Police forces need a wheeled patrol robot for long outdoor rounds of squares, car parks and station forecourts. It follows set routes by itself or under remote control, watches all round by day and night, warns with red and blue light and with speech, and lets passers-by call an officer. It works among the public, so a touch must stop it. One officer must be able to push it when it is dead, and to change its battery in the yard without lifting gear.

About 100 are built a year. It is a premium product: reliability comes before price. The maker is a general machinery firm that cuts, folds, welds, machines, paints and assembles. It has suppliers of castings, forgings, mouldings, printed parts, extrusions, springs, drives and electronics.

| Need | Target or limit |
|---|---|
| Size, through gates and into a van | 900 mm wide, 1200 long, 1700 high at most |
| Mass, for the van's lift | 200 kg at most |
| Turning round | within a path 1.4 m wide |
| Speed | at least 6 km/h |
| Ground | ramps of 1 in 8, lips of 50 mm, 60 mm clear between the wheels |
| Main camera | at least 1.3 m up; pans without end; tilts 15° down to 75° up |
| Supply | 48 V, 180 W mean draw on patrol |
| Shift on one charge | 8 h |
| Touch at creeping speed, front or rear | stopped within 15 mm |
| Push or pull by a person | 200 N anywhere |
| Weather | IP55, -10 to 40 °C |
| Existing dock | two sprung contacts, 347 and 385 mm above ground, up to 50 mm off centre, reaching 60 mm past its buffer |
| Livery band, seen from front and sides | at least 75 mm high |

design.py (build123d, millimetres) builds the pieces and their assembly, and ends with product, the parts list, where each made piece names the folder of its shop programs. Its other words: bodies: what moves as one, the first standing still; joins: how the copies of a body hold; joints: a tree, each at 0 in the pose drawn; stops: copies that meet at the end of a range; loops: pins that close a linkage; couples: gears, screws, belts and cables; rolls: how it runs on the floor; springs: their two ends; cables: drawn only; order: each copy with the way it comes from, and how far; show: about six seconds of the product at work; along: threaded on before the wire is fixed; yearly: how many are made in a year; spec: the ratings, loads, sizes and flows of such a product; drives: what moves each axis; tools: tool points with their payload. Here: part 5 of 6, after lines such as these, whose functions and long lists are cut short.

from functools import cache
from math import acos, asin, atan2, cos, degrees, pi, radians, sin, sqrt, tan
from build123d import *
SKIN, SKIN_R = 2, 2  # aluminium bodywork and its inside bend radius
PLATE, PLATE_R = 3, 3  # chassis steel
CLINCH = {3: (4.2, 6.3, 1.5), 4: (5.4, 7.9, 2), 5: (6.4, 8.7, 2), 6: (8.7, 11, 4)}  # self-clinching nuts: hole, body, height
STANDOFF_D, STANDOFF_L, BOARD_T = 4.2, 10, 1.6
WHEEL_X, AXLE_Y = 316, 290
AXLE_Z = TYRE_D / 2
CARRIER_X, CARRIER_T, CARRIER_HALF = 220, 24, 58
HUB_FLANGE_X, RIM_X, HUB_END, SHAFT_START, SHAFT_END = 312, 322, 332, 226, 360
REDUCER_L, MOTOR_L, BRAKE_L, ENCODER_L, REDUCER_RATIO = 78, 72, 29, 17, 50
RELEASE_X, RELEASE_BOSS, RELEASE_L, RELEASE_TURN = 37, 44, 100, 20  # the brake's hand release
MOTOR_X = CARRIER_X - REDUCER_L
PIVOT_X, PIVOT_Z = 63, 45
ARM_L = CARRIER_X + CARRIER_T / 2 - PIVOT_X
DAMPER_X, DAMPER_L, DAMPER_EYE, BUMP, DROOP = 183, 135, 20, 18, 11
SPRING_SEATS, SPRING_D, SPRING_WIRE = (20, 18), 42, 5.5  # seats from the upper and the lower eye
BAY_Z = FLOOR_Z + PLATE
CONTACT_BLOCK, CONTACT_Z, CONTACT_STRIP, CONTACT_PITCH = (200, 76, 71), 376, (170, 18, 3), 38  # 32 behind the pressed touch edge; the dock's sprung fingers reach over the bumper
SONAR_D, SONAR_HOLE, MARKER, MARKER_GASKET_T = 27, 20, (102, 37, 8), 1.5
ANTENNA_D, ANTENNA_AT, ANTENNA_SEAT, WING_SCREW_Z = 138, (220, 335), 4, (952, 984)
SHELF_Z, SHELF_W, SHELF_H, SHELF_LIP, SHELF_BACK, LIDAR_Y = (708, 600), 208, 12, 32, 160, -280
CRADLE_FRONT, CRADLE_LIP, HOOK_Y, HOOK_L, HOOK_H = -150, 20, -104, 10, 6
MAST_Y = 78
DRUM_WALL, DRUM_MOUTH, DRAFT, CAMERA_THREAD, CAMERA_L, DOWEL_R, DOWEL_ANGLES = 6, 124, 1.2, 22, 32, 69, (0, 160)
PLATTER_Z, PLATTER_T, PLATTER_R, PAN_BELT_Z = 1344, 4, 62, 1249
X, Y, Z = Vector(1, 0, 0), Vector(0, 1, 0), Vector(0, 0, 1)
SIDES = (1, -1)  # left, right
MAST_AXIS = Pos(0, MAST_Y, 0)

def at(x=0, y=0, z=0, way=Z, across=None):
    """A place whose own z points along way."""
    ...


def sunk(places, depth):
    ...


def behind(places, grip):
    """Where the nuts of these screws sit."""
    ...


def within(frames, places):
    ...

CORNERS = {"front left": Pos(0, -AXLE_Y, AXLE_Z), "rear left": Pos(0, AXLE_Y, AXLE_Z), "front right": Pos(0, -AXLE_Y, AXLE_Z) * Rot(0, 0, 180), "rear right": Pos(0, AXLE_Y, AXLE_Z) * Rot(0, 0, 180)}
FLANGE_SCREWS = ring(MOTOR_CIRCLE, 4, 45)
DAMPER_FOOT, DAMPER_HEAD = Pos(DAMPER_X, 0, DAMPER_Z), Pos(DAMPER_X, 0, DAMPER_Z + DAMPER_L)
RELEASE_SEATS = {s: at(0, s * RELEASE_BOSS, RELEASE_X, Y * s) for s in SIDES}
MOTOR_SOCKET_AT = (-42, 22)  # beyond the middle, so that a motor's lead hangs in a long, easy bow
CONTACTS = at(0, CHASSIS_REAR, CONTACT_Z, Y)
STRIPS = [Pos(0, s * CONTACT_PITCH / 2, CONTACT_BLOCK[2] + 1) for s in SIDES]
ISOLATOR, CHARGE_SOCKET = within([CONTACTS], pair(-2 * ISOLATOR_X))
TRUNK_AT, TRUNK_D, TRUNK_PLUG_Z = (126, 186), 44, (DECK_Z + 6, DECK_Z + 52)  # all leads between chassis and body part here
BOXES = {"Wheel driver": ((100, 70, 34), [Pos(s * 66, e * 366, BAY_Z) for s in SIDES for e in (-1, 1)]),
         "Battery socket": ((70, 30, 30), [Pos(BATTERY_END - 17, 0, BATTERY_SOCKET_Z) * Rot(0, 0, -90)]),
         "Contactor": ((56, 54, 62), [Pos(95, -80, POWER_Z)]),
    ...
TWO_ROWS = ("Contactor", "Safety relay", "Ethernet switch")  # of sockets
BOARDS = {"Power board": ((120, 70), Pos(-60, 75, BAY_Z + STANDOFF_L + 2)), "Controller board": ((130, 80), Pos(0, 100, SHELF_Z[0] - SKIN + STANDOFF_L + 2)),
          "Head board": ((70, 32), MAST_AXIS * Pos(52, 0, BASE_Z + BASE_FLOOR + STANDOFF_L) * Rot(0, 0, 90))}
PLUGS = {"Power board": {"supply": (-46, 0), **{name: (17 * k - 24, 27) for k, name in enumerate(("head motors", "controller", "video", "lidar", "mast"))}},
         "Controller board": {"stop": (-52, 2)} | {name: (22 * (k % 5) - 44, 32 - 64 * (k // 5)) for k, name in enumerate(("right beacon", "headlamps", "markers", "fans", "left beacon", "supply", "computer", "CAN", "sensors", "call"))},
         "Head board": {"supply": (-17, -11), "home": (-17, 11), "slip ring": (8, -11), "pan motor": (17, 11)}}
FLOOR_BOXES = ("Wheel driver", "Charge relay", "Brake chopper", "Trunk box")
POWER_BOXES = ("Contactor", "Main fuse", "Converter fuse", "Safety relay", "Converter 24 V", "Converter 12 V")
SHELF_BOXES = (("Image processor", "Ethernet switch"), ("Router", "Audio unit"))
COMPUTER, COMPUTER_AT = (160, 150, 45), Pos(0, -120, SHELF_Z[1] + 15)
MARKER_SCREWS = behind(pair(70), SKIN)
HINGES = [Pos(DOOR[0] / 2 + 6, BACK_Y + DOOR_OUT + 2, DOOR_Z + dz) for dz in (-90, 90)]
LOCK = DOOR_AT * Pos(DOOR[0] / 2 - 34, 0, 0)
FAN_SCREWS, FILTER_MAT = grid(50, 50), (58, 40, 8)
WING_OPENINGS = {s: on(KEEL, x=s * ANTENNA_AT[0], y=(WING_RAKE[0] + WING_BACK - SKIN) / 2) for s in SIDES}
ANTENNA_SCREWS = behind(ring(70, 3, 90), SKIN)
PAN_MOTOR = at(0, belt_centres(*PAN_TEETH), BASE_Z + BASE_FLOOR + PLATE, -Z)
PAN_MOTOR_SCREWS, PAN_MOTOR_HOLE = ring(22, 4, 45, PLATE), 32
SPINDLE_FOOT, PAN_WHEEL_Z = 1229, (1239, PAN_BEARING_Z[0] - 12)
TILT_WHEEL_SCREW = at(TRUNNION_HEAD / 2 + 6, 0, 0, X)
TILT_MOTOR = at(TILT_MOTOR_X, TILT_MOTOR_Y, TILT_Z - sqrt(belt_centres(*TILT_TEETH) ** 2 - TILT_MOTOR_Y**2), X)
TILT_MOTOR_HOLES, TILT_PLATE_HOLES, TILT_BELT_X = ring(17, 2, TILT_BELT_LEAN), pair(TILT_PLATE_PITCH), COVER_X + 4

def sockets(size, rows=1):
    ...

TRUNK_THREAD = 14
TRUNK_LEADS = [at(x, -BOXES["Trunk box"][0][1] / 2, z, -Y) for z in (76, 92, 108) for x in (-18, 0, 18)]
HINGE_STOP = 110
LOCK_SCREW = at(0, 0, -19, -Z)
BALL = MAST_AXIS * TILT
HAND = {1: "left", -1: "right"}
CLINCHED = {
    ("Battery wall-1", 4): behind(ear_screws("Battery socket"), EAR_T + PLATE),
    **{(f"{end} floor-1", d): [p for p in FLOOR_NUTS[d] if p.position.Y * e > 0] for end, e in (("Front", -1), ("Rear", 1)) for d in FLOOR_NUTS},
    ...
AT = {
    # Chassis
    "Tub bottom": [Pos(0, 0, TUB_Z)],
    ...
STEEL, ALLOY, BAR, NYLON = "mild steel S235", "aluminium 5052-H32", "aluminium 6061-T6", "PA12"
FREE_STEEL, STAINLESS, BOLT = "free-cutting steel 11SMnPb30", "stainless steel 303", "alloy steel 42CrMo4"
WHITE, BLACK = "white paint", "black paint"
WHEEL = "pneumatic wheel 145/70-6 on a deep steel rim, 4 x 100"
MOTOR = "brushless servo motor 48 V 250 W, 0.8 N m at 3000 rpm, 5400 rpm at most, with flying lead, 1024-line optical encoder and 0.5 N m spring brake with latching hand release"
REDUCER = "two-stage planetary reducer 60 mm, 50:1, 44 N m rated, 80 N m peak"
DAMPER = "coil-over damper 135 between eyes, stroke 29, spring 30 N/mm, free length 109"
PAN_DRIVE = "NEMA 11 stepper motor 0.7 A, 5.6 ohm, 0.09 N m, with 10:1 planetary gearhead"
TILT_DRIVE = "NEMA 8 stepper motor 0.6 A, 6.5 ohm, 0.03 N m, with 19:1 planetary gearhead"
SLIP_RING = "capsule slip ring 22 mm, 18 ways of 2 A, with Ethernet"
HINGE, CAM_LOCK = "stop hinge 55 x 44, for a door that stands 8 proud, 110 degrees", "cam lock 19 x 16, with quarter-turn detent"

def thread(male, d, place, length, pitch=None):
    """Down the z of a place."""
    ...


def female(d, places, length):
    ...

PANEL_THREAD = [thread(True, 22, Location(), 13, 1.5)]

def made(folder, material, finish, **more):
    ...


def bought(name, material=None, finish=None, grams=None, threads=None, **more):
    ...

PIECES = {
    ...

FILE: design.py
    "Battery socket screw": bought("ISO4762 M4x8"),
    "Battery hatch": made("battery_hatch", STEEL, BLACK),
    "Hatch gasket": made("hatch_gasket", "foam", "black rubber"),
    "Hatch screw": bought("ISO7380 M5x10"),
    "Power shelf": made("power_shelf", ALLOY, "aluminium"),
    "Power shelf screw": bought("ISO4762 M6x16"),
    "Wheel driver": bought("servo driver 48 V, 15 A rated, 30 A peak, CAN, with two-channel safe torque off, safe speed and direction, and a brake output on its own 24 V supply", BAR, "black paint", 380),
    "Contactor": bought("DC contactor 100 A, coil 24 V 2 W, with mirror contact, precharge and return bar", "PA6", "black plastic", 420),
    "Main fuse": bought("fuse holder with 60 A 80 V fuse", "PA6", "red plastic", 90),
    "Converter fuse": bought("fuse holder with 15 A 80 V fuse", "PA6", "red plastic", 50),
    "Charge relay": bought("charging relay 48 V 20 A, with reverse-current block, interlock contact and 25 A fuse", "PA6", "grey plastic", 180),
    "Brake chopper": bought("brake chopper 57 V, with a resistor for 2 kJ", BAR, "aluminium", 300),
    "Trunk box": bought("junction box with a keyed round socket, 37 ways of 13 A", "PA6", "grey plastic", 240, [thread(True, TRUNK_D, Pos(0, 0, TRUNK_PLUG_Z[0] - BAY_Z + TRUNK_THREAD), TRUNK_THREAD, 2)]),
    "Safety relay": bought("two-channel safety controller 24 V, with inputs for stop buttons, touch edges, sonar alarms, reset and feedback, six safe outputs, 20 ms response", "PA6", "yellow plastic", 380),
    "Converter 24 V": bought("DC converter 48 V to 24 V 10 A", BAR, "aluminium", 520),
    "Converter 12 V": bought("DC converter 48 V to 12 V 12 A", BAR, "aluminium", 520),
    "Driver screw": bought("ISO4762 M4x8"),
    "Power unit screw": bought("ISO4762 M4x8"),
    "Power board": made("power_board", "FR4", "green plastic"),
    "Controller board": made("controller_board", "FR4", "green plastic"),
    "Board standoff": bought("STANDOFF M3x12"),
    "Board screw": bought("ISO7045 M3x6"),
    # Suspension
    "Wishbone": made("wishbone", STEEL, BLACK),
    "Damper lug": made("damper_lug", STEEL, BLACK),
    "Pivot bush": bought("flanged plain bush 14 x 16 x 6, flange 22, fibre-reinforced, 80 MPa", "PA6-GF30", "dark grey plastic", 0.7),
    "Pivot sleeve": made("pivot_sleeve", STAINLESS, "steel"),
    "Inner pivot": bought("ISO4762 M8x20"),
    "Outer pivot": bought("ISO4762 M8x25"),
    "Damper body": bought(DAMPER, BAR, "black paint", 190),
    "Damper rod": bought(DAMPER, "steel C45", "chrome", 130),
    "Coil spring": bought(DAMPER, "spring steel", BLACK, 180),
    "Damper spacer": made("damper_spacer", BAR, "aluminium"),
    "Damper head pin": bought("shoulder screw 8 x 60, M6, ISO 7379, 12.9", BOLT, "blackened steel", 31, [thread(True, 6, Location(), 11)]),
    "Damper foot pin": bought("shoulder screw 8 x 30, M6, ISO 7379, 12.9", BOLT, "blackened steel", 19, [thread(True, 6, Location(), 11)]),
    "Damper nut": bought("ISO7040 M6"),
    # Hub units
    "Hub carrier": made("hub_carrier", BAR, "black anodised aluminium"),
    "Bearing housing": made("bearing_housing", BAR, "black anodised aluminium"),
    "Housing screw": bought("ISO4762 M8x25"),
    "Hub bearing inner": bought("BEARING 6205"),
    "Hub bearing outer": bought("BEARING 6205"),
    "Hub inner spacer": made("hub_inner_spacer", FREE_STEEL, "blackened steel"),
    "Hub outer spacer": made("hub_outer_spacer", FREE_STEEL, "blackened steel"),
    "Hub circlip": bought("bore circlip DIN 472 52 x 2", "spring steel", "blackened steel", 8, flexible=True),
    "Hub seal": bought("rotary shaft seal 40 x 52 x 7, type AS, nbr", "rubber NBR", "black rubber", 14),
    "Hub shaft": made("hub_shaft", "alloy steel 42CrMo4", "blackened steel", threads=[thread(True, 16, Pos(0, 0, SHAFT_END), SHAFT_END - HUB_END - 3)]),
    "Hub key": bought("parallel key DIN 6885 A 8 x 7 x 18", "steel C45", "steel", 7),
    "Drive key": bought("parallel key DIN 6885 A 5 x 5 x 25", "steel C45", "steel", 5),
    "Hub": made("hub", "steel C45", "zinc steel"),
    "Hub washer": bought("heavy washer DIN 7349, 17 x 40 x 6", "steel C45", "zinc steel", 48),
    "Hub nut": bought("ISO7040 M16"),
    "Hub cap": made("hub_cap", BAR, "chrome"),
    "Wheel stud": bought("ISO4017 M10x25"),
    "Wheel nut": bought("DIN1587 M10", finish="chrome"),
    "Rim": bought(WHEEL, STEEL, "chrome", 1900),
    "Tyre": bought(WHEEL, "rubber NR", "black rubber", 3000),
    "Reducer case": bought(REDUCER, "steel C45", "black paint", 780, female(5, sunk(FLANGE_SCREWS, -CARRIER_X) + behind(FLANGE_SCREWS, -MOTOR_X), 14)),
    "Reducer output": bought(REDUCER, "alloy steel 42CrMo4", "steel", 380),
    "Reducer input": bought(REDUCER, "alloy steel 42CrMo4", "steel", 140),
    "Reducer screw": bought("ISO4762 M5x30"),
    "Motor stator": bought(MOTOR, BAR, "black paint", 850),
    "Motor rotor": bought(MOTOR, "steel C45", "steel", 380),
    "Brake body": bought(MOTOR, STEEL, "zinc steel", 305),
    "Brake disc": bought(MOTOR, STEEL, "blackened steel", 25),
    "Encoder head": bought(MOTOR, "PC", "green plastic", 20),
    "Encoder disc": bought(MOTOR, "stainless steel 304", "steel", 8),
    "Motor cap": bought(MOTOR, BAR, "black paint", 45),
    "Release ring": bought(MOTOR, BAR, "black paint", 35, female(6, RELEASE_SEATS.values(), 11)),
    "Release lever": bought("lever handle M6 x 100, with ball knob", "steel C45", "black paint", 42, [thread(True, 6, Location(), 10)]),
    "Motor screw": bought("ISO4762 M5x16"),
    # Deck plate and frame
    "Deck plate": made("deck_plate", ALLOY, WHITE),
    "Deck plate screw": bought("ISO4762 M6x16"),
    "Hand hole grommet": bought("blind rubber grommet for a 70 hole in a 4 panel", "rubber EPDM", "black rubber", 25),
    "Grommet": bought("rubber grommet for a 60 hole, bore 50", "rubber EPDM", "black rubber", 12),
    "Trunk plug": bought("keyed round plug, 37 ways of 13 A, with screw ring", "PA6", "black plastic", 70, [thread(False, TRUNK_D, Pos(0, 0, TRUNK_THREAD), TRUNK_THREAD, 2)]),
    "Skirt": made("skirt", ALLOY, WHITE),
    "Skirt screw": bought("ISO7380 M4x10"),
    "Speaker": bought("weatherproof loudspeaker 66 x 66 x 33, 8 ohm, 10 W", "steel DC01", "black paint", 170),
    "Speaker screw": bought("ISO7380 M4x6"),
    "Air sensor": bought("smoke, temperature and humidity probe 12 V, RS485", "PC", "grey plastic", 15, [thread(True, 12, Location(), 12, 1)]),
    "Probe nut": bought("hex lock nut M12x1", "brass C360", "nickel", 1.8, [thread(False, 12, Pos(0, 0, 2.5), 2.5, 1)]),
    "Computer mount": bought("rubber buffer mount 15 x 15 M4, stud 10 mm and tapped hole", "rubber NR", "black rubber", 7, [thread(True, 4, Location(), 10), thread(False, 4, Pos(0, 0, 15), 6)]),
    "Computer": bought("fanless embedded computer 24 V 20 W, with RS-232, attitude unit and satellite receiver", BAR, "dark grey paint", 1400),
    "Computer screw": bought("ISO4762 M4x8"),
    "Post": made("post", "aluminium 6063-T6", "aluminium"),
    "Post screw": bought("ISO4762 M6x20"),
    "Shelf cradle": made("shelf_cradle", ALLOY, "aluminium"),
    "Lidar shelf": made("lidar_shelf", ALLOY, "aluminium"),
    "Radio shelf": made("radio_shelf", ALLOY, "aluminium"),
    "Shelf screw": bought("ISO4762 M5x25"),
    "Shelf lock screw": bought("ISO4762 M4x8"),
    "Lidar": bought("16-line lidar 12 V 8 W, 103 x 72, fan of 10 degrees up and down", BAR, "#1d2024 paint", 830, female(6, [at(0, 0, 0, -Z)], 9)),
    "Lidar screw": bought("ISO4762 M6x10"),
    "Image processor": bought("video processor and recorder 12 V 10 W", BAR, "black paint", 1300),
    "Ethernet switch": bought("16-port Ethernet switch 24 V 8 W, with 60 W more for PoE", "steel DC01", "blue paint", 700),
    "Router": bought("5G and Wi-Fi router 12 V 8 W, with four aerial sockets", "steel DC01", "grey paint", 420),
    "Audio unit": bought("SIP network intercom 12 V, with microphone input, 2 W output and 2 x 10 W amplifier", BAR, "black paint", 160),
    "Shelf unit screw": bought("ISO4762 M4x8"),
    "Top plate": made("top_plate", BAR, "aluminium"),
    "Top plate screw": bought("ISO10642 M5x20"),
    # Deck cover
    "Deck top": made("deck_top", ALLOY, WHITE),
    "Deck side left": made("deck_side_left", ALLOY, WHITE),
    "Deck side right": made("deck_side_right", ALLOY, WHITE),
    "Deck nose": made("deck_nose", ALLOY, WHITE),
    "Deck tail": made("deck_tail", ALLOY, WHITE),
    "Deck screw": bought("ISO7380 M5x10"),
    "Nose recess": made("nose_recess", NYLON, WHITE),
    "Nose window": made("nose_window", "acrylic", "#15151a plastic"),

    "Depth camera": bought("depth camera 5 V 2 W, USB", BAR, "black plastic", 75),
    "Depth camera screw": bought("TAPPING 2.9x9.5"),
    "Sonar": bought("ultrasonic probe 40 kHz 12 V, range 2.5 m, with self-test and alarm contact, in a rubber sleeve", "rubber EPDM", "black plastic", 18),
    "Marker lamp": bought("red LED marker lamp 12 V 1 W, 102 x 37", "PC", "#8e3038 plastic", 35, female(4, sunk(MARKER_SCREWS, SKIN + 0.8 * MARKER_GASKET_T), 5.3)),
    "Marker gasket": bought("gasket for a marker lamp 102 x 37", "rubber EPDM", "black rubber", 4),
    "Marker screw": bought("ISO7380 M4x8"),
    # Tower
    "Front skin": made("front_skin", ALLOY, WHITE),
    "Side skin left": made("side_skin_left", ALLOY, WHITE),
    "Side skin right": made("side_skin_right", ALLOY, WHITE),
    "Rear skin": made("rear_skin", ALLOY, WHITE),
    "Front lap": made("front_lap", ALLOY, WHITE),
    "Rear lap": made("rear_lap", ALLOY, WHITE),
    "Tower screw": bought("ISO7380 M5x10"),
    "Badge panel": made("badge_panel", "acrylic", "#14164f plastic"),
    "Lidar window": made("lidar_window", "acrylic", "#15151a plastic"),
    "Roof cap": made("roof_cap", ALLOY, WHITE),
    "Deck bead": bought("bead of polyurethane seam sealant, from the cartridge", "rubber", "white rubber", 18),
    "Tower bead": bought("bead of polyurethane seam sealant, from the cartridge", "rubber", "white rubber", 4),
    "Roof bead": bought("bead of silicone sealant, from the cartridge", "silicone", "grey rubber", 11),
    "Call button": bought("call button 22 mm, 24 V 1 A, IP65", "PA6", "white plastic", 25, PANEL_THREAD),
    "Microphone": bought("electret microphone in a rubber boot, IP67", "rubber EPDM", "grey plastic", 2),
    "Intercom speaker": bought("waterproof loudspeaker 54 x 28 x 12, 8 ohm, 2 W, IP67, with self-adhesive gasket", "PC", "black plastic", 15),
    "Stop button": bought("emergency stop button 22 mm, 40 mm head, twist release, 2 NC", "PA6", "red plastic", 60, PANEL_THREAD),
    "Reset button": bought("reset button 22 mm, 24 V 1 A, IP65", "PA6", "blue plastic", 25, PANEL_THREAD),
    "Panel ring": bought("fixing ring M22 x 1.5", "PA6", "grey plastic", 2, [thread(False, 22, Pos(0, 0, 6), 6, 1.5)]),
    "Fan": bought("axial fan 60 x 60 x 25, 12 V 2 W, with finger guard", "PBT-GF30", "black plastic", 65),
    "Fan hood": bought("rain hood for a 60 vent, with M4 inserts", "ASA", "white plastic", 22, female(4, behind(FAN_SCREWS, 0), 10)),
    "Filter mat": bought("open-cell filter mat G4, 58 x 40 x 8", "foam", "black rubber", 1),
    "Fan screw": bought("ISO4762 M4x35"),
    "Door": made("door", ALLOY, WHITE),
    "Door gasket": bought("self-adhesive hollow D seal 8 x 6, EPDM sponge, 40 N/m, 1 m", "foam", "black rubber", 16),
    "Hinge leaf": bought(HINGE, "zinc", "chrome", 40),
    "Hinge flap": bought(HINGE, "zinc", "chrome", 25),
    "Leaf screw": bought("ISO7380 M4x16"),
    "Flap screw": bought("ISO7380 M4x10"),
    "Lock barrel": bought(CAM_LOCK, "zinc", "chrome", 20, [thread(True, 19, Location(), 16, 1)]),
    "Lock plug": bought(CAM_LOCK, "zinc", "chrome", 15, female(4, [LOCK_SCREW * Pos(0, 0, -0.1)], 9)),
    "Lock nut": bought("hex lock nut M19x1", "steel DC01", "zinc steel", 3, [thread(False, 19, Pos(0, 0, 2.5), 2.5, 1)]),
    "Lock cam": bought("cranked steel tongue 33 x 16, square hole 7", "steel DC01", "zinc steel", 11),
    "Lock screw": bought("ISO7380 M4x8"),
    # Rails and wings
    "Rail band left": made("rail_band_left", ALLOY, WHITE),
    "Rail band right": made("rail_band_right", ALLOY, WHITE),
    "Rail top": made("rail_top", ALLOY, WHITE),
    "Rail bottom": made("rail_bottom", ALLOY, WHITE),
    "Rail wall": made("rail_wall", ALLOY, WHITE),
    "Rail screw": bought("ISO4762 M5x10"),
    "Wing skin left": made("wing_skin_left", ALLOY, WHITE),
    "Wing skin right": made("wing_skin_right", ALLOY, WHITE),
    "Wing wall left": made("wing_wall_left", ALLOY, WHITE),
    "Wing wall right": made("wing_wall_right", ALLOY, WHITE),
    "Wing pad": made("wing_pad", ALLOY, WHITE),
    "Wing standoff": bought("STANDOFF M4x4"),
    "Wing gasket": made("wing_gasket", "foam", "black rubber"),
    "Wing cover": made("wing_cover", ALLOY, WHITE),
    "Wing cover screw": bought("ISO7380 M4x8"),
    "Wing grommet": bought("rubber grommet for a 26 hole in a 7 panel, bore 16", "rubber EPDM", "black rubber", 4),
    "Wing screw": bought("ISO4762 M6x35"),
    "Beacon bezel left": made("beacon_bezel_left", NYLON, BLACK),
    "Beacon bezel right": made("beacon_bezel_right", NYLON, BLACK),
    "Bezel bead left": bought("bead of polyurethane sealant round the left beacon, from the cartridge", "rubber", "black rubber", 3),
    "Bezel bead right": bought("bead of polyurethane sealant round the right beacon, from the cartridge", "rubber", "black rubber", 3),
    "Bezel screw": bought("TAPPING 2.9x9.5"),
    "Red lens": made("beacon_lens", "acrylic", "#c0202c plastic"),
    "Blue lens": made("beacon_lens", "acrylic", "#1c3cc0 plastic"),
    "Spot lens": made("spot_lens", "acrylic", "#d8d8dc plastic"),
    "Beacon board": made("beacon_board", "FR4", "white plastic"),
    "Beacon board screw": bought("TAPPING 2.9x9.5"),
    "Antenna": bought("roof antenna 138 mm for 5G, Wi-Fi and satellites, with three leads", "ASA", "white plastic", 320, female(4, sunk(ANTENNA_SCREWS, SKIN + ANTENNA_SEAT), 8)),
    "Antenna gasket": bought("mounting pad for a 138 mm roof antenna", "rubber EPDM", "black rubber", 75),
    "Antenna screw": bought("ISO4762 M4x12"),
    "Clinch nut M3": bought("CLINCH M3"),
    "Clinch nut M4": bought("CLINCH M4"),
    "Clinch nut M5": bought("CLINCH M5"),
    "Clinch nut M6": bought("CLINCH M6"),
    # Mast
    "Neck shim": made("neck_shim", ALLOY, "aluminium"),
    "Neck gasket": made("neck_gasket", "rubber EPDM", "black rubber"),
    "Camera drum": made("camera_drum", "aluminium A356", WHITE),
    "Neck screw": bought("ISO4762 M6x16"),
    "Ring camera": bought("flush night-vision network camera M22 x 1.5, PoE 48 V 2 W, with gasket and locating nib", BAR, "#26262a plastic", 35, [thread(True, CAMERA_THREAD, Pos(0, 0, -3), CAMERA_L - 3, 1.5)]),
    "Camera ring": bought("fixing ring M22 x 1.5", "PA6", "grey plastic", 2, [thread(False, 22, Pos(0, 0, 6), 6, 1.5)]),
    "Pan bowl": made("pan_bowl", BAR, WHITE),
    "Bowl screw": bought("ISO4762 M5x16"),
    "Dowel": bought("ISO2338 5x12"),
    "Bowl grommet": bought("rubber grommet for an 18 hole in a 6 panel, bore 10", "rubber EPDM", "black rubber", 2),
    "Lid ring": bought("ORING 170x1.5"),
    "Pan motor plate": made("pan_motor_plate", ALLOY, "aluminium"),
    "Motor plate screw": bought("ISO4762 M4x8"),
    "Pan lid": made("pan_lid", BAR, WHITE),
    "Lid screw": bought("ISO10642 M4x16"),
    "Pan housing": made("pan_housing", BAR, "aluminium"),
    "Pan housing screw": bought("ISO4762 M4x16"),
    "Pan bearing inner": bought("BEARING 6805"),
    "Pan bearing outer": bought("BEARING 6805"),
    "Pan inner spacer": made("pan_inner_spacer", BAR, "aluminium"),
    "Pan outer spacer": made("pan_outer_spacer", BAR, "aluminium"),
    "Pan collar": made("pan_collar", BAR, "aluminium"),
    "Pan circlip": bought("bore circlip without lugs, 37 x 1.5, of even section, for a DIN 472 groove", "spring steel", "blackened steel", 4, flexible=True),
    "Pan seal": bought("rotary shaft seal 35 x 47 x 7, type AS, nbr", "rubber NBR", "black rubber", 12),
    "Pan spindle": made("pan_spindle", STAINLESS, "steel", threads=[thread(True, 25, Pos(0, 0, PAN_WHEEL_Z[0]), PAN_WHEEL_Z[0] - SPINDLE_FOOT, 1.5)]),
    "Pan key": bought("parallel key DIN 6885 A 5 x 5 x 12", "steel C45", "steel", 2),
    "Pan wheel": bought("timing pulley HTD 3M, 48 teeth, 9 mm belt, bore 25, keyway", BAR, "aluminium", 42),
    "Pan nut": bought("self-locking slotted nut GUK M25 x 1.5, nylon insert", "steel C45", "zinc steel", 36, [thread(False, 25, Pos(0, 0, 9), 9, 1.5)]),
    "Pan motor": bought(PAN_DRIVE, STEEL, "black paint", 210, female(3, sunk(PAN_MOTOR_SCREWS, PLATE), 6)),
    "Pan motor shaft": bought(PAN_DRIVE, "steel C45", "steel", 12),
    "Pan motor screw": bought("ISO4762 M3x8"),
    "Pan pinion": bought("timing pulley HTD 3M, 16 teeth, 9 mm belt, no flanges, D bore 6", BAR, "aluminium", 5),
    "Pan belt": bought("timing belt HTD 3M, 9 wide, endless, 201 long, 67 teeth", "rubber CR", "black rubber", 4, flexible=True),
    "Slip ring bracket": made("slip_ring_bracket", "steel DC01", "zinc steel"),
    "Bracket screw": bought("ISO4762 M4x8"),
    "Slip ring stator": bought(SLIP_RING, "PC", "black plastic", 25),
    "Slip ring rotor": bought(SLIP_RING, "PC", "brass", 10),
    "Slip ring hose": bought("silicone hose, bore 7.7, wall 2.8, 20 long", "silicone", "grey rubber", 2),
    "Slip ring screw": bought("ISO7045 M3x6"),
    "Head board": made("head_board", "FR4", "green plastic"),
    "Head board post": bought("hexagon standoff M3 x 10, male and female", "brass C360", "brass", 2, [thread(True, 3, Location(), 6), thread(False, 3, Pos(0, 0, STANDOFF_L), 7)]),
    "Pan home switch": bought("Hall switch M5 x 0.5 x 18, 12 V, 5 mT", "stainless steel 304", "steel", 2.5, [thread(True, 5, Location(), 18, 0.5)]),
    "Pan home nut": bought("hex lock nut M5x0.5", "brass C360", "nickel", 0.5, [thread(False, 5, Pos(0, 0, 2.5), 2.5, 0.5)]),
    # Head
    "Platter": made("platter", BAR, "aluminium"),
    "Pan magnet": bought("MAGNET 6x2"),
    "Platter screw": bought("ISO7380 M4x12"),
    "Cable bush": bought("nylon cable bush for a 13 hole, bore 11", "PA6", "black plastic", 0.5),
    "Yoke": made("yoke", NYLON, WHITE),
    "Yoke screw": bought("ISO4762 M4x10"),
    "Yoke cover": made("yoke_cover", NYLON, WHITE),
    "Yoke cover screw": bought("ISO7380 M3x6"),
    "Yoke insert": bought("INSERT M3x4"),
    "Tilt motor": bought(TILT_DRIVE, STEEL, "black paint", 125, female(2, TILT_MOTOR_HOLES, 6)),
    "Tilt motor shaft": bought(TILT_DRIVE, "steel C45", "steel", 3),
    "Tilt motor plate": made("tilt_motor_plate", "steel DC01", "zinc steel"),
    "Tilt plate screw": bought("ISO7380 M3x6"),
    "Tilt motor washer": bought("ISO7089 M2"),
    "Tilt motor screw": bought("ISO4762 M2x6"),
    "Tilt pinion": bought("timing pulley HTD 3M, 12 teeth, 6 mm belt, D bore 4", BAR, "aluminium", 2),
    "Tilt wheel": bought("timing pulley HTD 3M, 36 teeth, 6 mm belt, bore 17.5, tapped M3", BAR, "aluminium", 12, female(3, [TILT_WHEEL_SCREW], 6)),
    "Tilt wheel screw": bought("ISO4026 M3x6"),
    "Tilt belt": bought("timing belt HTD 3M, 6 wide, endless, 240 long, 80 teeth", "rubber CR", "black rubber", 3, flexible=True),
    "Tilt bearing inner": bought("BEARING 6802"),
    "Tilt bearing outer": bought("BEARING 6802"),
    "Tilt sleeve": made("tilt_sleeve", BAR, "aluminium"),
    "Tilt seal": bought("shaft sealing ring 17 x 23 x 3, single lip, nbr", "rubber NBR", "black rubber", 1.3),
    "Tilt spacer": made("tilt_spacer", STAINLESS, "steel"),
    "Drive trunnion": made("drive_trunnion", STAINLESS, "steel"),
    "Idle trunnion": made("idle_trunnion", STAINLESS, "steel"),
    "Trunnion screw": bought("ISO4026 M4x10"),
    "Tilt home switch": bought("Hall switch 5 x 10, 12 V", "PC", "black plastic", 1),
    "Home magnet": bought("MAGNET 6x2"),
    "Camera shell": made("camera_shell", "aluminium A356", WHITE),
    "Camera face": made("camera_face", BAR, WHITE),
    "Face screw": bought("ISO7380 M3x8"),
    "Zoom camera": bought("high-definition network zoom camera block 12 V 4 W, with a second video input, lamp output and serial port", BAR, "black paint", 170),
    "Thermal camera": bought("thermal camera core 12 V 1 W", BAR, "black paint", 40),
    "Camera screw": bought("ISO4762 M3x8"),
    "Zoom window": bought("coated glass window 44 x 2", "glass", "#15151a plastic", 8),
    "Thermal window": bought("germanium window 30 x 2", "glass", "#15151a plastic", 8),
    "Infrared lamp": bought("infrared LED lamp 15 mm, 12 V 1 W", "PC", "#15151a plastic", 3),
}


def of(*names, part=0, parts=1):
    """The copies of these pieces, or one of so many equal shares of them."""
    return [f"{name}-{k + 1}" for name in names for k in range(len(AT[name]) * part // parts, len(AT[name]) * (part + 1) // parts)]


def place_of(copy):
    name, _, number = copy.rpartition("-")
    return AT[name][int(number) - 1]


def axis_of(place):
    return [round(v, 5) + 0 for v in Plane(place).z_dir]


def point(place):
    return [round(v, 3) + 0 for v in place.position]


def nuts_in(*sheets):
    """(nut, sheet) for the self-clinching nuts of these copies."""
    found = []
    for d in CLINCH:
        hosts = [sheet for (sheet, size), places in CLINCHED.items() if size == d for _ in places]
        found += [(f"Clinch nut M{d}-{k + 1}", sheet) for k, sheet in enumerate(hosts) if sheet in sheets]
    return found


def put(things, way, travel):
    """One step for each: they may touch."""
    return [{"put": [thing], "from": list(way), "travel": travel} for thing in things]


def together(things, way, travel):
    return [{"put": things, "from": list(way), "travel": travel}]


def drive(things, travel=30, sense=1):
    """Each comes down its own z; those that come the same way share a step."""
    steps = {}
    for thing in things:
        steps.setdefault(tuple(sense * v + 0 for v in axis_of(place_of(thing))), []).append(thing)
    return [{"put": group, "from": list(way), "travel": travel} for way, group in steps.items()]


def along_path(things, *moves):
    """Out of their place by these straight moves."""
    return [{"put": things, "path": [list(move) for move in moves]}]


def first(*things):
    return [{"put": list(things)}]


def poured(thing):
    return [{"put": [thing], "in_place": "poured"}]


def aside(name, steps, way, travel):
    return [{"group": name, "steps": steps}, {"put": [f"@{name}"], "from": list(way), "travel": travel}]


def clinch(*sheets):
    return drive([nut_copy for nut_copy, _ in nuts_in(*sheets)], 6)


def clinched(sheet, way, travel):
    """A sheet that takes its nuts before it is welded in."""
    return aside(sheet[:-2].lower(), first(sheet) + clinch(sheet), way, travel)


def joined(how, *pairs):
    return [[a, b, how] for a, b in pairs]


def all_to(things, host):
    return [(thing, host) for thing in things]


bodies, joints, loops, couples, stops, springs, drives = {"chassis": []}, [], [], [], [], [], []


def hinge(name, parent, child, place, axis, **more):
    joints.append({"name": name, "type": "hinge", "on": parent, "moves": child, "at": point(place), "axis": list(axis), **more})


# Welds are MIG fillets in steel and TIG corner seams in aluminium, ground flush on the skins and rails. They also close the slits where
# two flanges of one sheet meet. Screws without a locking nut take medium thread-locker, and the flanges of hub units, lamps,
# loudspeakers, wing pads, trunnions, pan base and covers take non-setting sealant; neither is listed as a join
joins = joined("weld", *[(f"{end} floor-1", other) for end in ("Front", "Rear") for other in of("Tub bottom", "Chassis side left", "Chassis side right")], *all_to(of("Chassis side left", "Chassis side right"), "Tub bottom-1"),
               *all_to(of("Lamp box", "Fascia"), "Front floor-1"), *zip(of("Turret lid"), of("Damper turret")), *zip(of("Damper turret"), 2 * of("Front floor", "Rear floor")))
joins += joined("weld", *zip(of("Keel tie"), of("Front floor", "Rear floor")), *zip(of("Keel tie"), of("Bulkhead")[::3]), *all_to(of("Front floor", "Rear floor", "Chassis side left", "Chassis side right"), "Seal ledge-1"),
                *[pairing for k, s in enumerate(SIDES) for pairing in all_to(of("Damper turret", "Deck lug", part=k, parts=2), f"Chassis side {HAND[s]}-1")])
joins += joined("weld", *all_to(of("Tub bottom", "Chassis side right", "Battery tray"), "Battery wall-1"), of("Battery tray", "Chassis side left"))
joins += joined("press", *nuts_in(*(sheet for sheet, _ in CLINCHED)), *all_to(of("Hatch standoff"), "Chassis side left-1"))
joins += joined("glue", ("Switch panel-1", "Chassis side right-1"))  # bedded on polyurethane sealant, which keeps the wheel's spray out of the holes behind it
order = first("Tub bottom-1") + clinched("Battery wall-1", Z, 20) + put(["Battery tray-1"], X, 20) + clinched("Front floor-1", Z, 200) + clinched("Rear floor-1", Z, 200) + together(of("Damper turret"), Z, 150) + together(of("Turret lid"), Z, 30)
order += together(of("Bulkhead"), -Z, 40) + together(of("Keel"), -Z, 40) + together(of("Keel tie"), -Z, 40) + put(["Chassis side right-1"], -X, 60)
order += aside("left side", first("Chassis side left-1") + drive(of("Hatch standoff"), 8, -1), X, 60)
order += put(["Seal ledge-1"], Z, 20) + together(of("Deck lug"), Z, 20) + put(of("Lamp box", "Fascia"), -Y, 60)
order += drive(of("Motor socket")) + drive(of("Motor socket nut"), 20) + drive(of("Switch panel")) + drive(of("Isolator", "Charge socket", "Status lamp"), 50)
order += along_path(of("Panel ring")[:2], -Y * 60, Z * 100) + along_path(of("Panel ring")[2:4], X * 60, Z * 70)

bumper_steps = []
for k, end in enumerate(("Front", "Rear")):
    def share(*names):
        return of(*names, part=k, parts=2)

    beam, bar, ahead = f"Bumper beam-{k + 1}", f"{end} bar-1", Y * (2 * k - 1)
    joins += joined("weld", *[(plate, other) for plate in share("Bulkhead") for other in (f"{end} floor-1", f"Keel-{k + 1}")], *[(arm, other) for arm in share("Bumper arm") for other in (beam, bar, f"Bumper stay-{k + 1}")])
    joins += joined("weld", *[(upright, other) for upright in share("Bumper upright") for other in (beam, f"Bumper stay-{k + 1}")])
    joins += joined("glue", (f"{end} touch edge-1", bar)) + joined("press", *all_to(share("Tube plug"), bar))
    joins += joined("snap", *all_to(share("Bar grommet"), bar), *all_to(share("Floor grommet", "Blind grommet"), f"{end} floor-1"))
    bumper_steps += aside(f"{end} bumper", first(beam) + together(share("Bumper arm", "Bumper upright"), -Z, 30) + put(share("Bumper stay"), -Z, 50) + put([bar, f"{end} touch edge-1"], ahead, 30) + drive(share("Tube plug", "Bar grommet"), 20), ahead, 120)
    bumper_steps += along_path(share("Bumper screw"), -Z * 30, ahead * 220)  # in over the bar, as the wishbones lie below

wheel_steps = []
for k, (wheel, frame) in enumerate(CORNERS.items()):
    def share(*names):
        return of(*names, part=k, parts=4)

    def one(name):
        return share(name)[0]

    out, along = Plane(frame).x_dir, Plane(frame).y_dir
    (lower, upper), bushes, sleeves, (head_nut, foot_nut) = share("Wishbone"), share("Pivot bush"), share("Pivot sleeve"), share("Damper nut")
    inner, outer = share("Hub bearing inner"), share("Hub bearing outer")
    bodies |= {
        f"{wheel} lower arm": [lower, *bushes[:4]],
        f"{wheel} upper arm": [upper, *bushes[4:], *share("Damper lug", "Damper foot pin"), foot_nut],
        f"{wheel} carrier": sleeves[4:] + share("Hub carrier", "Outer pivot", "Bearing housing", "Housing screw", "Hub bearing outer", "Hub outer spacer", "Hub circlip", "Hub seal", "Reducer case", "Reducer screw", "Motor stator", "Brake body", "Encoder head", "Motor cap", "Motor screw"),
        f"{wheel} release": share("Release ring", "Release lever"),
        f"{wheel} wheel": share("Hub shaft", "Hub bearing inner", "Hub inner spacer", "Hub key", "Drive key", "Reducer output", "Hub", "Hub washer", "Hub nut", "Hub cap", "Wheel stud", "Wheel nut", "Rim", "Tyre"),
        f"{wheel} rotor": share("Motor rotor", "Brake disc", "Encoder disc", "Reducer input"),
        f"{wheel} damper": share("Damper body", "Coil spring"),
        f"{wheel} damper rod": share("Damper rod")}
    low_in, high_in, low_out, high_out = (frame * Pos(x, 0, z) for x in (PIVOT_X, PIVOT_X + ARM_L) for z in (-PIVOT_Z, PIVOT_Z))
    hinge(f"{wheel} damper swing", "chassis", f"{wheel} damper", frame * DAMPER_HEAD, along)
    joints.append({"name": f"{wheel} suspension", "type": "slide", "on": f"{wheel} damper", "moves": f"{wheel} damper rod", "at": point(frame * DAMPER_FOOT), "axis": [0, 0, 1], "range": [-DROOP, BUMP]})
    hinge(f"{wheel} upper pivot", "chassis", f"{wheel} upper arm", high_in, -along)
    hinge(f"{wheel} lower pivot", "chassis", f"{wheel} lower arm", low_in, -along)
    hinge(f"{wheel} carrier pivot", f"{wheel} upper arm", f"{wheel} carrier", high_out, along)
    hinge(wheel, f"{wheel} carrier", f"{wheel} wheel", frame * Pos(WHEEL_X, 0, 0), X)
    hinge(f"{wheel} motor", f"{wheel} carrier", f"{wheel} rotor", frame * Pos(MOTOR_X, 0, 0), X)
    hinge(f"{wheel} brake release", f"{wheel} carrier", f"{wheel} release", frame * Pos(RELEASE_X, 0, 0), X, range=[-RELEASE_TURN, RELEASE_TURN], holds_by=share("Release ring", "Motor cap"))
    stops += [{"joint": f"{wheel} brake release", "at": s * RELEASE_TURN, "between": share("Release ring", "Motor cap")} for s in SIDES]
    loops += [{"between": [f"{wheel} upper arm", f"{wheel} damper rod"], "at": point(frame * DAMPER_FOOT), "axis": list(along)}, {"between": [f"{wheel} lower arm", f"{wheel} carrier"], "at": point(low_out), "axis": list(along)}]
    stops += [{"joint": f"{wheel} suspension", "at": travel, "between": share("Damper rod", "Damper body")} for travel in (-DROOP, BUMP)]
    springs.append({"copy": one("Coil spring"), "from": [f"{wheel} damper rod", point(frame * DAMPER_FOOT * Pos(0, 0, SPRING_SEATS[1]))], "to": [f"{wheel} damper", point(frame * DAMPER_HEAD * Pos(0, 0, -SPRING_SEATS[0]))]})
    couples.append({"follows": f"{wheel} motor", "drive": wheel, "ratio": REDUCER_RATIO, "between": share("Reducer input", "Reducer output"), "unit": True})
    drives.append({"joint": wheel, "by": share("Motor stator", "Motor rotor"), "rated": 36, "peak": 70, "speed": 5400 * 6 / REDUCER_RATIO, "brake": True})
    joins += joined("weld", *all_to(share("Damper lug"), upper))
    joins += joined("press", *all_to(bushes[:4], lower), *all_to(bushes[4:], upper), *all_to([*outer, one("Hub seal")], one("Bearing housing")), *all_to([*inner, one("Hub key")], one("Hub shaft")),
                    share("Drive key", "Reducer output"), share("Hub cap", "Hub"))
    joins += joined("press", share("Motor rotor", "Reducer input"))  # the reducer's own clamping collar grips the motor's shaft
    order += aside(f"{wheel} strut", first(*share("Damper body", "Damper rod", "Coil spring")) + drive(share("Damper spacer"), 20), -Z, 170)
    order += drive(share("Damper head pin"), 75) + drive([head_nut], 15)
    spindle = first(one("Bearing housing")) + together([inner[0], outer[0]], out, 70) + put(share("Hub outer spacer", "Hub inner spacer"), out, 60) + together([inner[1], outer[1]], out, 40)
    spindle += put(share("Hub circlip", "Hub seal"), out, 20) + put(share("Hub shaft"), -out, 140) + put(share("Hub key"), Z, 12)
    unit_steps = first(*share("Reducer case", "Reducer output", "Reducer input")) + put(share("Drive key"), Z, 10) + put(share("Hub carrier"), out, 50) + drive(share("Reducer screw"), 40)
    unit_steps += together(share("Motor stator", "Motor rotor", "Brake body", "Brake disc", "Encoder head", "Encoder disc", "Motor cap", "Release ring"), -out, 40)
    for fixing in share("Motor screw"):
        unit_steps += along_path([fixing], -out * 20, Z * 2 * (place_of(fixing).position.Z - AXLE_Z))
    unit_steps += aside(f"{wheel} spindle", spindle, out, 50) + drive(share("Housing screw"))
    unit_steps += aside(f"{wheel} hub", first(one("Hub")) + drive(share("Wheel stud")), out, 70) + put(share("Hub washer", "Hub nut", "Hub cap"), out, 40)
    unit_steps += aside(f"{wheel} upper arm", first(upper) + together(share("Damper lug"), Z, 30) + drive(bushes[4:], 10), Z, 60)
    unit_steps += aside(f"{wheel} lower arm", first(lower) + drive(bushes[:4], 10), -Z, 60) + drive(sleeves[4:], 12) + drive(share("Outer pivot"), 28)
    order += aside(f"{wheel} corner", unit_steps, out, 240) + drive(sleeves[:4], 12) + drive(share("Inner pivot"), 24) + drive(share("Damper foot pin"), 45) + drive([foot_nut], 15)
    order += along_path(share("Release lever"), Vector(axis_of(place_of(one("Release lever")))) * 35, -Z * 130)
    order += along_path(share("Motor plug"), -Z * 20, -out * MOTOR_SOCKET_AT[0], Y * frame.position.Y)  # through the bulkhead's window
    wheel_steps += together(share("Rim", "Tyre"), out, 140) + drive(share("Wheel nut"), 60)
order += bumper_steps + drive(of("Floor grommet"))

# Power
joins += joined("press", *all_to(of("Board standoff")[:4], "Power shelf-1"), *all_to(of("Board standoff")[4:], "Lidar shelf-1"))
joins += joined("glue", *all_to(of("Battery mat", "Hatch gasket"), "Battery hatch-1"), ("Chassis gasket-1", "Seal ledge-1")) + joined("snap", *all_to(of("Strip grommet"), "Rear floor-1"))
order += drive(of("Blind grommet"), 12, -1) + drive(of("Strip grommet"), 20) + drive(of("Headlamp"), 60) + along_path(of("Headlamp screw"), Y * 35, Z * 100)
order += aside("charging contacts", first("Contact block-1") + drive(of("Contact strip")) + drive(of("Strip screw")), Y, 40) + along_path(of("Block screw"), -Y * 45, Z * 100)
order += along_path(of("Wheel driver")[::2], Z * 20, Y * 20, Z * 150)  # the front two slide in under the seal ledge
order += together(of("Wheel driver")[1::2] + of(*FLOOR_BOXES[1:]), Z, 20) + drive(of("Driver screw"), 12) + along_path(of("Battery socket"), Z * 10, X * 60, Z * 200) + drive(of("Battery socket screw"), 200)
shelf_steps = first("Power shelf-1") + drive(of("Board standoff")[:4], 15, -1) + drive(of(*POWER_BOXES, "Power board"), 80) + drive(of("Power unit screw") + of("Board screw")[:4])
order += aside("power shelf", shelf_steps, Z, 150) + drive(of("Power shelf screw")) + put(["Chassis gasket-1"], Z, 20)
# The pack goes in last, and is changed the same way: the robot stands on its wheels, with its isolator off
battery_steps = put(of("Battery"), X, 620) + aside("hatch", first("Battery hatch-1") + put(of("Hatch gasket", "Battery mat"), -X, 20), X, 190) + drive(of("Hatch screw"), 170)

# Deck plate and frame
joins += joined("snap", *all_to(of("Grommet", "Hand hole grommet"), "Deck plate-1"))
frame_steps = first("Deck plate-1") + clinch("Deck plate-1") + drive(of("Hand hole grommet"), 12, -1) + drive(of("Post")) + drive(of("Post screw")) + drive(of("Grommet", "Air sensor", "Speaker"), 40) + drive(of("Speaker screw", "Probe nut"), 90)
fitted_out = {"Lidar": drive(of("Lidar")) + drive(of("Lidar screw")) + drive(of("Board standoff")[4:], 15, -1) + drive(of("Controller board")) + drive(of("Board screw")[4:8]),
              "Radio": drive(of("Computer mount")) + drive(of("Computer")) + drive(of("Computer screw"))}
shelves = []  # they go in through the doorway once the body is on, and come out the same way
for k, name in list(enumerate(fitted_out))[::-1]:
    cradle = f"Shelf cradle-{k + 1}"
    frame_steps += aside(f"{name} cradle", first(cradle) + clinch(cradle), Z, 520) + drive(of("Shelf screw", part=k, parts=2))
    shelf_steps = first(f"{name} shelf-1") + clinch(f"{name} shelf-1") + drive(of(*SHELF_BOXES[k]), 60) + drive(of("Shelf unit screw", part=k, parts=2)) + fitted_out[name]
    shelves += [{"group": f"{name} shelf", "steps": shelf_steps}, *along_path([f"@{name} shelf"], Y * (HOOK_L + 2), Z * (HOOK_H + 3), Y * 680)] + drive(of("Shelf lock screw", part=k, parts=2), 12)
for k in range(2):
    frame_steps += aside(f"skirt {k + 1}", first(f"Skirt-{k + 1}") + clinch(f"Skirt-{k + 1}"), -Z, 30)
order += aside("frame", frame_steps + drive(of("Skirt screw")), Z, 120) + drive(of("Deck plate screw")) + drive(of("Trunk plug"))

# Deck cover, tower and rails
deck_sides, side_skins = of("Deck side left", "Deck side right"), of("Side skin left", "Side skin right")
joins += joined("weld", *all_to([*deck_sides, *of("Deck nose", "Deck tail")], "Deck top-1"), *[(a, b) for a in deck_sides for b in of("Deck nose", "Deck tail")], *[(a, b) for a in side_skins for b in of("Front skin", "Rear skin")])
joins += joined("weld", *zip(of("Front lap", "Rear lap"), of("Front skin", "Rear skin")), *[(lap, skin) for lap in of("Front lap", "Rear lap") for skin in side_skins])
joins += joined("glue", *all_to(of("Deck nose", "Nose window"), "Nose recess-1"), *all_to(of("Badge panel", "Lidar window", "Intercom speaker"), "Front skin-1"), ("Door gasket-1", "Door-1"))
joins += joined("glue", *all_to(of("Deck plate", "Deck nose", "Deck tail", "Nose recess"), "Deck bead-1"), *all_to(of("Deck top", "Rear skin"), "Tower bead-1"))
# Sealant lies in these screwed joints, and runs on under the tower's cheeks
joins += joined("glue", *all_to(deck_sides, "Deck plate-1"), *all_to([*side_skins, "Front skin-1"], "Deck top-1"), *zip(of("Rail wall"), side_skins))
joins += joined("snap", *zip(of("Sonar"), [sheet for sheet in (*deck_sides, "Deck nose-1", "Deck tail-1") for _ in range(2)]), ("Microphone-1", "Front skin-1"))
tower = first("Front skin-1") + clinch("Front skin-1") + clinched(side_skins[0], X + Y, 40) + clinched(side_skins[1], Y - X, 40) + clinched("Rear skin-1", Y, 40) + put(of("Front lap", "Rear lap"), -Z, 40) + along_path(of("Lidar window"), Y * 80, -Z * 290)
tower += along_path(of("Intercom speaker"), Y * 80, -Z * 500)
cover = first("Deck top-1") + clinched(deck_sides[0], -Z, 110) + clinched(deck_sides[1], -Z, 110) + put(of("Deck nose", "Deck tail"), -Z, 110) + aside("tower", tower, Z, 60) + drive(of("Tower screw")) + poured("Tower bead-1")
cover += aside("nose camera", first("Nose recess-1") + drive(of("Nose window"), 30, -1) + drive(of("Depth camera"), 30, -1) + drive(of("Depth camera screw")), -Z, 70)
cover += drive(of("Marker gasket")) + drive(of("Sonar", "Marker lamp", "Call button", "Microphone", "Stop button", "Reset button"), 55) + drive(of("Marker screw"), 12) + put(["Badge panel-1"], -Y, 60)
for fixing in of("Panel ring")[4:]:
    cover += along_path([fixing], Vector(axis_of(place_of(fixing))) * 110, -Z * 520)
for k, s in enumerate(SIDES):
    band, (top, bottom, wall) = f"Rail band {HAND[s]}-1", of("Rail top", "Rail bottom", "Rail wall", part=k, parts=2)
    joins += joined("weld", *[(plate, other) for plate in (top, bottom) for other in (wall, band)])
    rail = first(wall) + clinch(wall) + put([bottom], -Z, 20) + put([top], Z, 20) + put([band], Z, 100)
    cover += aside(f"{HAND[s]} rail", rail, X * s, 60) + along_path(of("Rail screw", part=k, parts=2), -X * s * 45, -Z * 260) + along_path([f"Fan-{k + 1}"], -Y * 60, -X * s * 40, -Z * 320)
    cover += aside(f"{HAND[s]} vent", first(f"Fan hood-{k + 1}") + put([f"Filter mat-{k + 1}"], -Y, 15), Y, 30) + along_path(of("Fan screw", part=k, parts=2), -Y * 45, -X * s * 40, -Z * 320)
order += aside("body", cover, Z, 700) + drive(of("Deck screw"), 14) + poured("Deck bead-1")
door = first("Door-1") + clinch("Door-1") + put(["Door gasket-1"], -Y, 10) + drive(of("Lock barrel", "Lock plug")) + drive(of("Lock nut")) + put(of("Lock cam", "Lock screw"), -Y, 20)
door_steps = [{"group": "door", "steps": door}, *along_path(["@door"], X * 12, Y * 50)]
for leaf, flap in zip(of("Hinge leaf"), of("Hinge flap")):
    door_steps += together([leaf, flap], Y, 20)
door_steps += drive(of("Leaf screw", "Flap screw"))
bodies |= {"door": [*of("Door", "Door gasket", "Hinge flap", "Flap screw", "Lock barrel", "Lock nut"), *(n for n, _ in nuts_in("Door-1"))], "lock cam": of("Lock plug", "Lock cam", "Lock screw")}
hinge("door", "chassis", "door", HINGES[0], -Z, range=[0, HINGE_STOP], after={"lock": 90})
hinge("lock", "door", "lock cam", LOCK, Y, holds_by=of("Lock plug", "Lock barrel"))  # stops inside the lock end its quarter turn
stops.append({"joint": "door", "at": HINGE_STOP, "between": ["Hinge flap-1", "Hinge leaf-1"]})

# Wings and roof
for k, s in enumerate(SIDES):
    def share(*names):
        return of(*names, part=k, parts=2)

    skin, wall, bezel = (f"{name} {HAND[s]}-1" for name in ("Wing skin", "Wing wall", "Beacon bezel"))
    joins += joined("weld", (wall, skin)) + joined("glue", *all_to(share("Red lens", "Blue lens", "Spot lens"), bezel), *all_to((bezel, skin, wall), f"Bezel bead {HAND[s]}-1"))
    joins += joined("press", *all_to(share("Wing standoff"), wall)) + joined("glue", (*share("Wing pad"), wall), share("Wing gasket", "Wing cover"))
    beacon = first(bezel) + drive(share("Red lens", "Blue lens", "Spot lens"), 10) + drive(share("Beacon board"), 30, -1) + drive(share("Beacon board screw"))
    under = axis_of(WING_OPENINGS[s])
    wing = first(skin) + aside(f"{HAND[s]} wing wall", first(wall) + clinch(wall) + drive(share("Wing standoff"), 8, -1), -X * s, 140) + drive(share("Wing pad"), 10, -1)
    wing += drive(share("Antenna gasket")) + drive(share("Antenna")) + drive(share("Antenna screw"), 110) + aside(f"{HAND[s]} beacon", beacon, -Y, 50) + drive(share("Bezel screw")) + poured(f"Bezel bead {HAND[s]}-1")
    order += aside(f"{HAND[s]} wing", wing, X * s, 60) + drive(share("Wing screw"), 40)
    order += aside(f"{HAND[s]} wing cover", first(*share("Wing cover")) + put(share("Wing gasket"), -Vector(under), 10), under, 10) + drive(share("Wing cover screw"))
joins += joined("snap", *zip(of("Wing grommet"), of("Wing wall left", "Wing wall right"))) + joined("glue", *all_to([*side_skins, *of("Front skin", "Rear skin", "Roof cap")], "Roof bead-1")) + joined("press", *all_to(of("Dowel"), "Camera drum-1"))
order += drive(of("Wing grommet"), 12, -1) + put(["Top plate-1"], Z, 30) + drive(of("Top plate screw")) + poured("Roof bead-1") + put(of("Roof cap", "Neck shim", "Neck gasket"), Z, 110)
drum = first("Camera drum-1") + drive(of("Dowel"), 12) + drive(of("Ring camera"), 40)
for fixing in of("Camera ring"):
    drum += along_path([fixing], Vector(axis_of(place_of(fixing))) * 70, Z * 70)
order += aside("drum", drum, Z, 110) + drive(of("Neck screw"), 190)

# Mast and head
pan_inner, pan_outer, tilt_inner, tilt_outer = (of(f"{axis} bearing {side}") for axis in ("Pan", "Tilt") for side in ("inner", "outer"))
trunnions = of("Drive trunnion", "Idle trunnion")
joins += joined("glue", *all_to(of("Tilt sleeve", "Tilt home switch"), "Yoke-1"), *all_to(of("Zoom window", "Thermal window", "Infrared lamp"), "Camera face-1"), ("Home magnet-1", "Camera shell-1"),
                *all_to(of("Pan magnet", "Cable bush"), "Platter-1"), of("Pan pinion", "Pan motor shaft"), of("Tilt pinion", "Tilt motor shaft"))
joins += joined("glue", of("Camera face", "Camera shell"), *zip(of("Tilt spacer"), trunnions))  # silicone, which seals and can be parted again
joins += joined("press", *all_to([*pan_outer, "Pan seal-1"], "Pan housing-1"), *all_to([*pan_inner, "Pan key-1"], "Pan spindle-1"), *zip(tilt_inner, trunnions), *zip(of("Tilt seal"), of("Tilt sleeve")), *all_to(of("Slip ring rotor", "Pan spindle"), "Slip ring hose-1"))
joins += joined("glue", *zip(tilt_outer, of("Tilt sleeve")))  # retaining compound: a tight seat would close the thin rings' play
joins += joined("press", *all_to(of("Yoke insert"), "Yoke-1"))  # knurled, and melted in with a hot tip
joins += joined("snap", ("Bowl grommet-1", "Pan bowl-1"), ("Pan circlip-1", "Pan housing-1"))
pan = first("Pan housing-1") + together([pan_inner[0], pan_outer[0]], Z, 80) + put(of("Pan outer spacer", "Pan inner spacer"), Z, 70) + together([pan_inner[1], pan_outer[1]], Z, 30) + put(of("Pan circlip", "Pan seal", "Pan spindle"), Z, 120)
pan += put(["Pan bowl-1"], -Z, 100) + drive(of("Pan housing screw")) + put(["Pan collar-1"], -Z, 40) + put(["Pan key-1"], X, 10) + put(of("Pan wheel", "Pan nut"), -Z, 30)
pan += aside("pan drive", first(*of("Pan motor", "Pan motor shaft")) + put(["Pan motor plate-1"], -Z, 30) + drive(of("Pan motor screw")), Z, 90) + drive(of("Motor plate screw"), 70) + put(["Pan pinion-1"], -Z, 20)
pan += [{"put": ["Pan belt-1"], "in_place": "wound"}]  # each belt is endless, and is laid on with its motor slid inward
pan += drive(of("Bowl grommet"), 12) + aside("slip ring", first("Slip ring bracket-1") + clinch("Slip ring bracket-1") + together(of("Slip ring stator", "Slip ring rotor"), Z, 50) + drive(of("Slip ring screw", "Slip ring hose")), -Z, 40) + drive(of("Bracket screw"), 14)
pan += drive(of("Head board post")) + drive(of("Head board"), 50) + drive(of("Board screw")[8:])
order += aside("pan base", pan, Z, 200) + drive(of("Bowl screw"), 70) + aside("lid", first("Pan lid-1") + drive(of("Lid ring"), 8, -1) + drive(of("Pan home switch")) + drive(of("Pan home nut")), Z, 40) + drive(of("Lid screw"))
order += aside("platter", first("Platter-1") + drive(of("Pan magnet"), 8, -1), Z, 20) + drive(of("Platter screw", "Cable bush"))
yoke = first("Yoke-1") + drive(of("Yoke insert"), 12) + drive(of("Tilt motor plate"), 12) + drive(of("Tilt plate screw")) + along_path(of("Tilt motor", "Tilt motor shaft"), -X * 15, -Z * 50)
yoke += drive(of("Tilt motor washer"), 15) + drive(of("Tilt motor screw")) + drive(of("Tilt pinion"), 15) + drive(of("Tilt home switch"), 15, -1)
yoke += aside("camera shell", first("Camera shell-1") + drive(of("Home magnet"), 8), Z, 110) + drive(of("Tilt spacer"), 12)
for seat, seal in zip(of("Tilt sleeve"), of("Tilt seal")):
    yoke += aside(seat.lower(), first(seat) + drive([seal], 8), axis_of(place_of(seat)), 14)
for inner, outer in zip(tilt_inner, tilt_outer):
    yoke += drive([inner, outer], 12)
yoke += drive(trunnions) + drive(of("Trunnion screw"), 50)
face = first("Camera face-1") + drive(of("Zoom window", "Thermal window", "Infrared lamp"), 14) + drive(of("Zoom camera", "Thermal camera"), 20, -1) + drive(of("Camera screw"), 60)
yoke += drive(of("Tilt wheel"), 15) + drive(of("Tilt wheel screw"), 12) + [{"put": ["Tilt belt-1"], "in_place": "wound"}] + aside("cameras", face, -Y, 80) + drive(of("Face screw"), 15)
order += aside("yoke", yoke, Z, 20) + drive(of("Yoke screw"), 20) + put(["Yoke cover-1"], X, 25) + put(["Yoke cover-2"], -X, 25) + drive(of("Yoke cover screw"), 20) + shelves + door_steps + wheel_steps + battery_steps
bodies |= {
    "yoke": of("Pan spindle", "Pan bearing inner", "Pan inner spacer", "Pan collar", "Pan key", "Pan wheel", "Pan nut", "Slip ring rotor", "Slip ring hose", "Platter", "Pan magnet", "Platter screw", "Cable bush", "Yoke", "Yoke insert", "Yoke screw", "Yoke cover", "Yoke cover screw",
               "Tilt motor", "Tilt motor plate", "Tilt plate screw", "Tilt motor washer", "Tilt motor screw", "Tilt belt", "Tilt sleeve", "Tilt seal", "Tilt bearing outer", "Tilt home switch"),
    "pan pinion": of("Pan motor shaft", "Pan pinion"),
    "tilt pinion": of("Tilt motor shaft", "Tilt pinion"),
    "camera": of("Camera shell", "Camera face", "Face screw", "Zoom camera", "Thermal camera", "Camera screw", "Zoom window", "Thermal window", "Infrared lamp", "Home magnet", "Drive trunnion", "Idle trunnion", "Trunnion screw", "Tilt spacer", "Tilt bearing inner", "Tilt wheel", "Tilt wheel screw")}
hinge("pan", "chassis", "yoke", MAST_AXIS * Pos(0, 0, PLATTER_Z), Z)
hinge("pan motor", "chassis", "pan pinion", MAST_AXIS * PAN_MOTOR, Z)
hinge("tilt", "yoke", "camera", BALL, -X, range=[-20, 90])
hinge("tilt motor", "yoke", "tilt pinion", MAST_AXIS * TILT_MOTOR, -X)
couples += [{"follows": f"{axis.lower()} motor", "drive": axis.lower(), "between": of(f"{axis} pinion", f"{axis} wheel"), "belt": f"{axis} belt-1"} for axis in ("Pan", "Tilt")]
drives += [{"joint": "pan", "by": of("Pan motor", "Pan motor shaft"), "rated": 1.5, "peak": 2, "speed": 60}, {"joint": "tilt", "by": of("Tilt motor", "Tilt motor shaft"), "rated": 1, "peak": 1.2, "speed": 40}]

# ---------------------------------------------------------------- Cables

BEND = 3.3  # radius, in diameters
HIGH_RUN, LOW_RUN = SHELF_Z[0] + 90, SHELF_Z[1] + 72  # over each shelf
RISER_X, RISER_Y, RISER_PITCH, LANE_PITCH = SHELF_W / 2 + 12, 218, 7, 8
TRUNK_LANES = [Pos(LANE_PITCH * (k // 3 - 1.5), LANE_PITCH * (k % 3 - 1)) for k in range(12)] + [Pos(0, 2 * LANE_PITCH)]


def cable(d, *way, finish="black rubber"):
    """Straight from point to point, with round corners; a body's name goes before the points that it carries."""
    stops, body, through = [], "chassis", []
    for item in way:
        if isinstance(item, str):
            body = item
        else:
            stops.append((body, item.position if isinstance(item, Location) else Vector(item)))
    legs = [(b - a).normalized() for (_, a), (_, b) in zip(stops, stops[1:])]
    for (body, p), before, after in zip(stops, [legs[0], *legs], [*legs, legs[-1]]):
        reach = BEND * d * tan(radians(before.get_angle(after)) / 2)
        for spot, leg in [(p - before * reach, before), (p + after * reach, after)][reach < 0.01:]:
            through.append([body, point(Pos(spot)), [round(v, 4) + 0 for v in leg]])
    return {"d": d, "finish": finish, "through": through}

def socket(name, k, copy=0):
    return AT[name][copy] * sockets(COMPUTER if name == "Computer" else BOXES[name][0], 1 + (name in TWO_ROWS))[k]


def plug(board, name):
    return BOARDS[board][1] * Pos(*PLUGS[board][name], BOARD_T)


def rise(place, z):
    return [place, (place.position.X, place.position.Y, z)]


def fall(place, z):
    return rise(place, z)[::-1]


def over(a, b, z):
    return rise(a, z) + fall(b, z)


def tail(place, depth, length):
    """From the back of a panel unit, straight inward."""
    return sunk([place], depth) + sunk([place], depth + length)


def riser(side, k, start, end):
    """Up or down beside the way that the shelves take to the door."""
    return [(side * RISER_X, RISER_Y + RISER_PITCH * k, z) for z in (start, end)]


def to_trunk(start, k):
    """From a socket in the chassis into the trunk box."""
    lead = AT["Trunk box"][0] * TRUNK_LEADS[k]
    return rise(start, lead.position.Z) + tail(lead, -26, 31)


def from_trunk(k, z):
    """Up from the back of the trunk plug."""
    return rise(Pos(*TRUNK_AT, TRUNK_PLUG_Z[1]) * TRUNK_LANES[k], z)


def from_mast(x, y, k):
    """Down from the neck, and from behind into a port of the Ethernet switch."""
    port = socket("Ethernet switch", k)
    return on_mast((x, y, 1000), *[(port.position.X, SHELF_BACK + 20 - MAST_Y, z) for z in (900, HIGH_RUN + 28)]) + fall(port, HIGH_RUN + 28)


def from_controller(name, side, k, z):
    return rise(plug("Controller board", name), HIGH_RUN - 36) + riser(side, k, HIGH_RUN - 36, z)


def chain(d, places, depth, length):
    return [cable(d, *tail(a, depth, length), *tail(b, depth, length)[::-1]) for a, b in zip(places, places[1:])]


def on_mast(*points):
    return [p if isinstance(p, str) else MAST_AXIS * (p if isinstance(p, Location) else Pos(*p)) for p in points]


# 48 V, 34 Ah battery: drawer connector, 60 A fuse, isolator, contactor, then 6 mm2 pairs to the four wheel drivers (15 A rated, 30 A peak) and the brake
#   chopper, which takes the 328 J of a stop from top speed. The dock's strips and the charging socket feed the battery through the
#   charge relay (25 A fuse), and are dead until a charger drives them. The converters take their supply ahead of the contactor,
#   through a 15 A fuse. Nothing on board exceeds 60 V DC or needs an earth.
# 24 V, 10 A converter: computer, Ethernet switch, power lamp, charging lamp (by the charge relay), safety relay; through its outputs the
#   contactor's coil and the brakes.
# 12 V, 12 A converter, through the power board's five fuses: controller board (5 A); image processor, router and intercom (5 A);
#   lidar (2 A); head board and head cameras (2 A like the slip ring's ways, 0.7 drawn); pan and tilt motors (2 A, 0.95 drawn), by way of the safety relay.
# A patrol by day at 1 m/s takes about 160 W: 100 for the electronics, 15 for drivers and brakes, 45 to roll. Nine tenths of the
#   pack last 9 h, and 8.4 at night with the headlamps at half power; beacons shorten both.
# Wheel motors, brakes and encoders: each on its own driver, by one hybrid lead that plugs into a socket in the floor. The drivers and the battery's
#   protection board hang on the controller board's CAN bus. The switch of a brake's hand release locks that driver's torque off.
# Stop buttons (two channels in series): the safety relay cuts each driver's two torque-off inputs and its brake's 24 V, the contactor,
#   whose mirror contact it watches, and the head's motors. It tells the controller board, and only the reset button restarts it.
#   A charger in the socket stops the wheels in the same way.
# Touch edges: the safety relay sets the brakes, then lets the drivers creep only away from the edge that is pressed.
# Sonars: their alarm contacts are wired in series to the safety relay, and open at 1.5 m ahead or 0.3 m beside, or if a probe fails its
#   self-test. Then, and always in reverse, the drivers' safe speed holds the robot to 0.1 m/s; from 2 m/s it is down to that in 1 m.
#   At 0.1 m/s it runs 7 mm while edge, relay and brakes respond (70 ms) and brakes in 2 mm: 9 of an edge's 14 of overtravel.
# Controller board outputs: beacons, headlamps (at half power on patrol), marker lamps, fans. Inputs: call button, stop status; sonars and air probe on one sensor bus.
# Ethernet switch, a port for each: computer, image processor, router, intercom, lidar, the six ring cameras (PoE), and through the
#   slip ring the zoom camera, which also encodes the thermal camera's video and switches the infrared lamps.
# Computer: controller board (RS-232), depth camera (USB), and each antenna's satellite lead. Router: each antenna's 5G and Wi-Fi leads.
# Intercom: the two loudspeakers under the deck, and the small one and the microphone over the call button.
# Head board: pan motor and pan home switch; through the slip ring the tilt motor, the tilt home switch and the zoom camera's serial port.
#   Its choppers hold each motor to its rated current, and to a third of that while it stands.
# Power leads that end in one socket share a stud. The harness is tied to the posts and behind the shelves, so that a shelf comes far
#   enough out to be unplugged, and is sealed where it passes a grommet in an outer wall
plus, data, minus = (socket("Battery socket", k) for k in range(3))
strips = within([CONTACTS], sunk(STRIPS, CONTACT_STRIP[2]))
high, low = HIGH_RUN, LOW_RUN
cables = [
    # In the chassis
    cable(8, *over(plus, socket("Main fuse", 2), 365), finish="red rubber"),
    cable(8, *rise(socket("Main fuse", 0), 405), (44, 340, 405), *tail(ISOLATOR * Pos(0, 5), 40, 40)[::-1], finish="red rubber"),
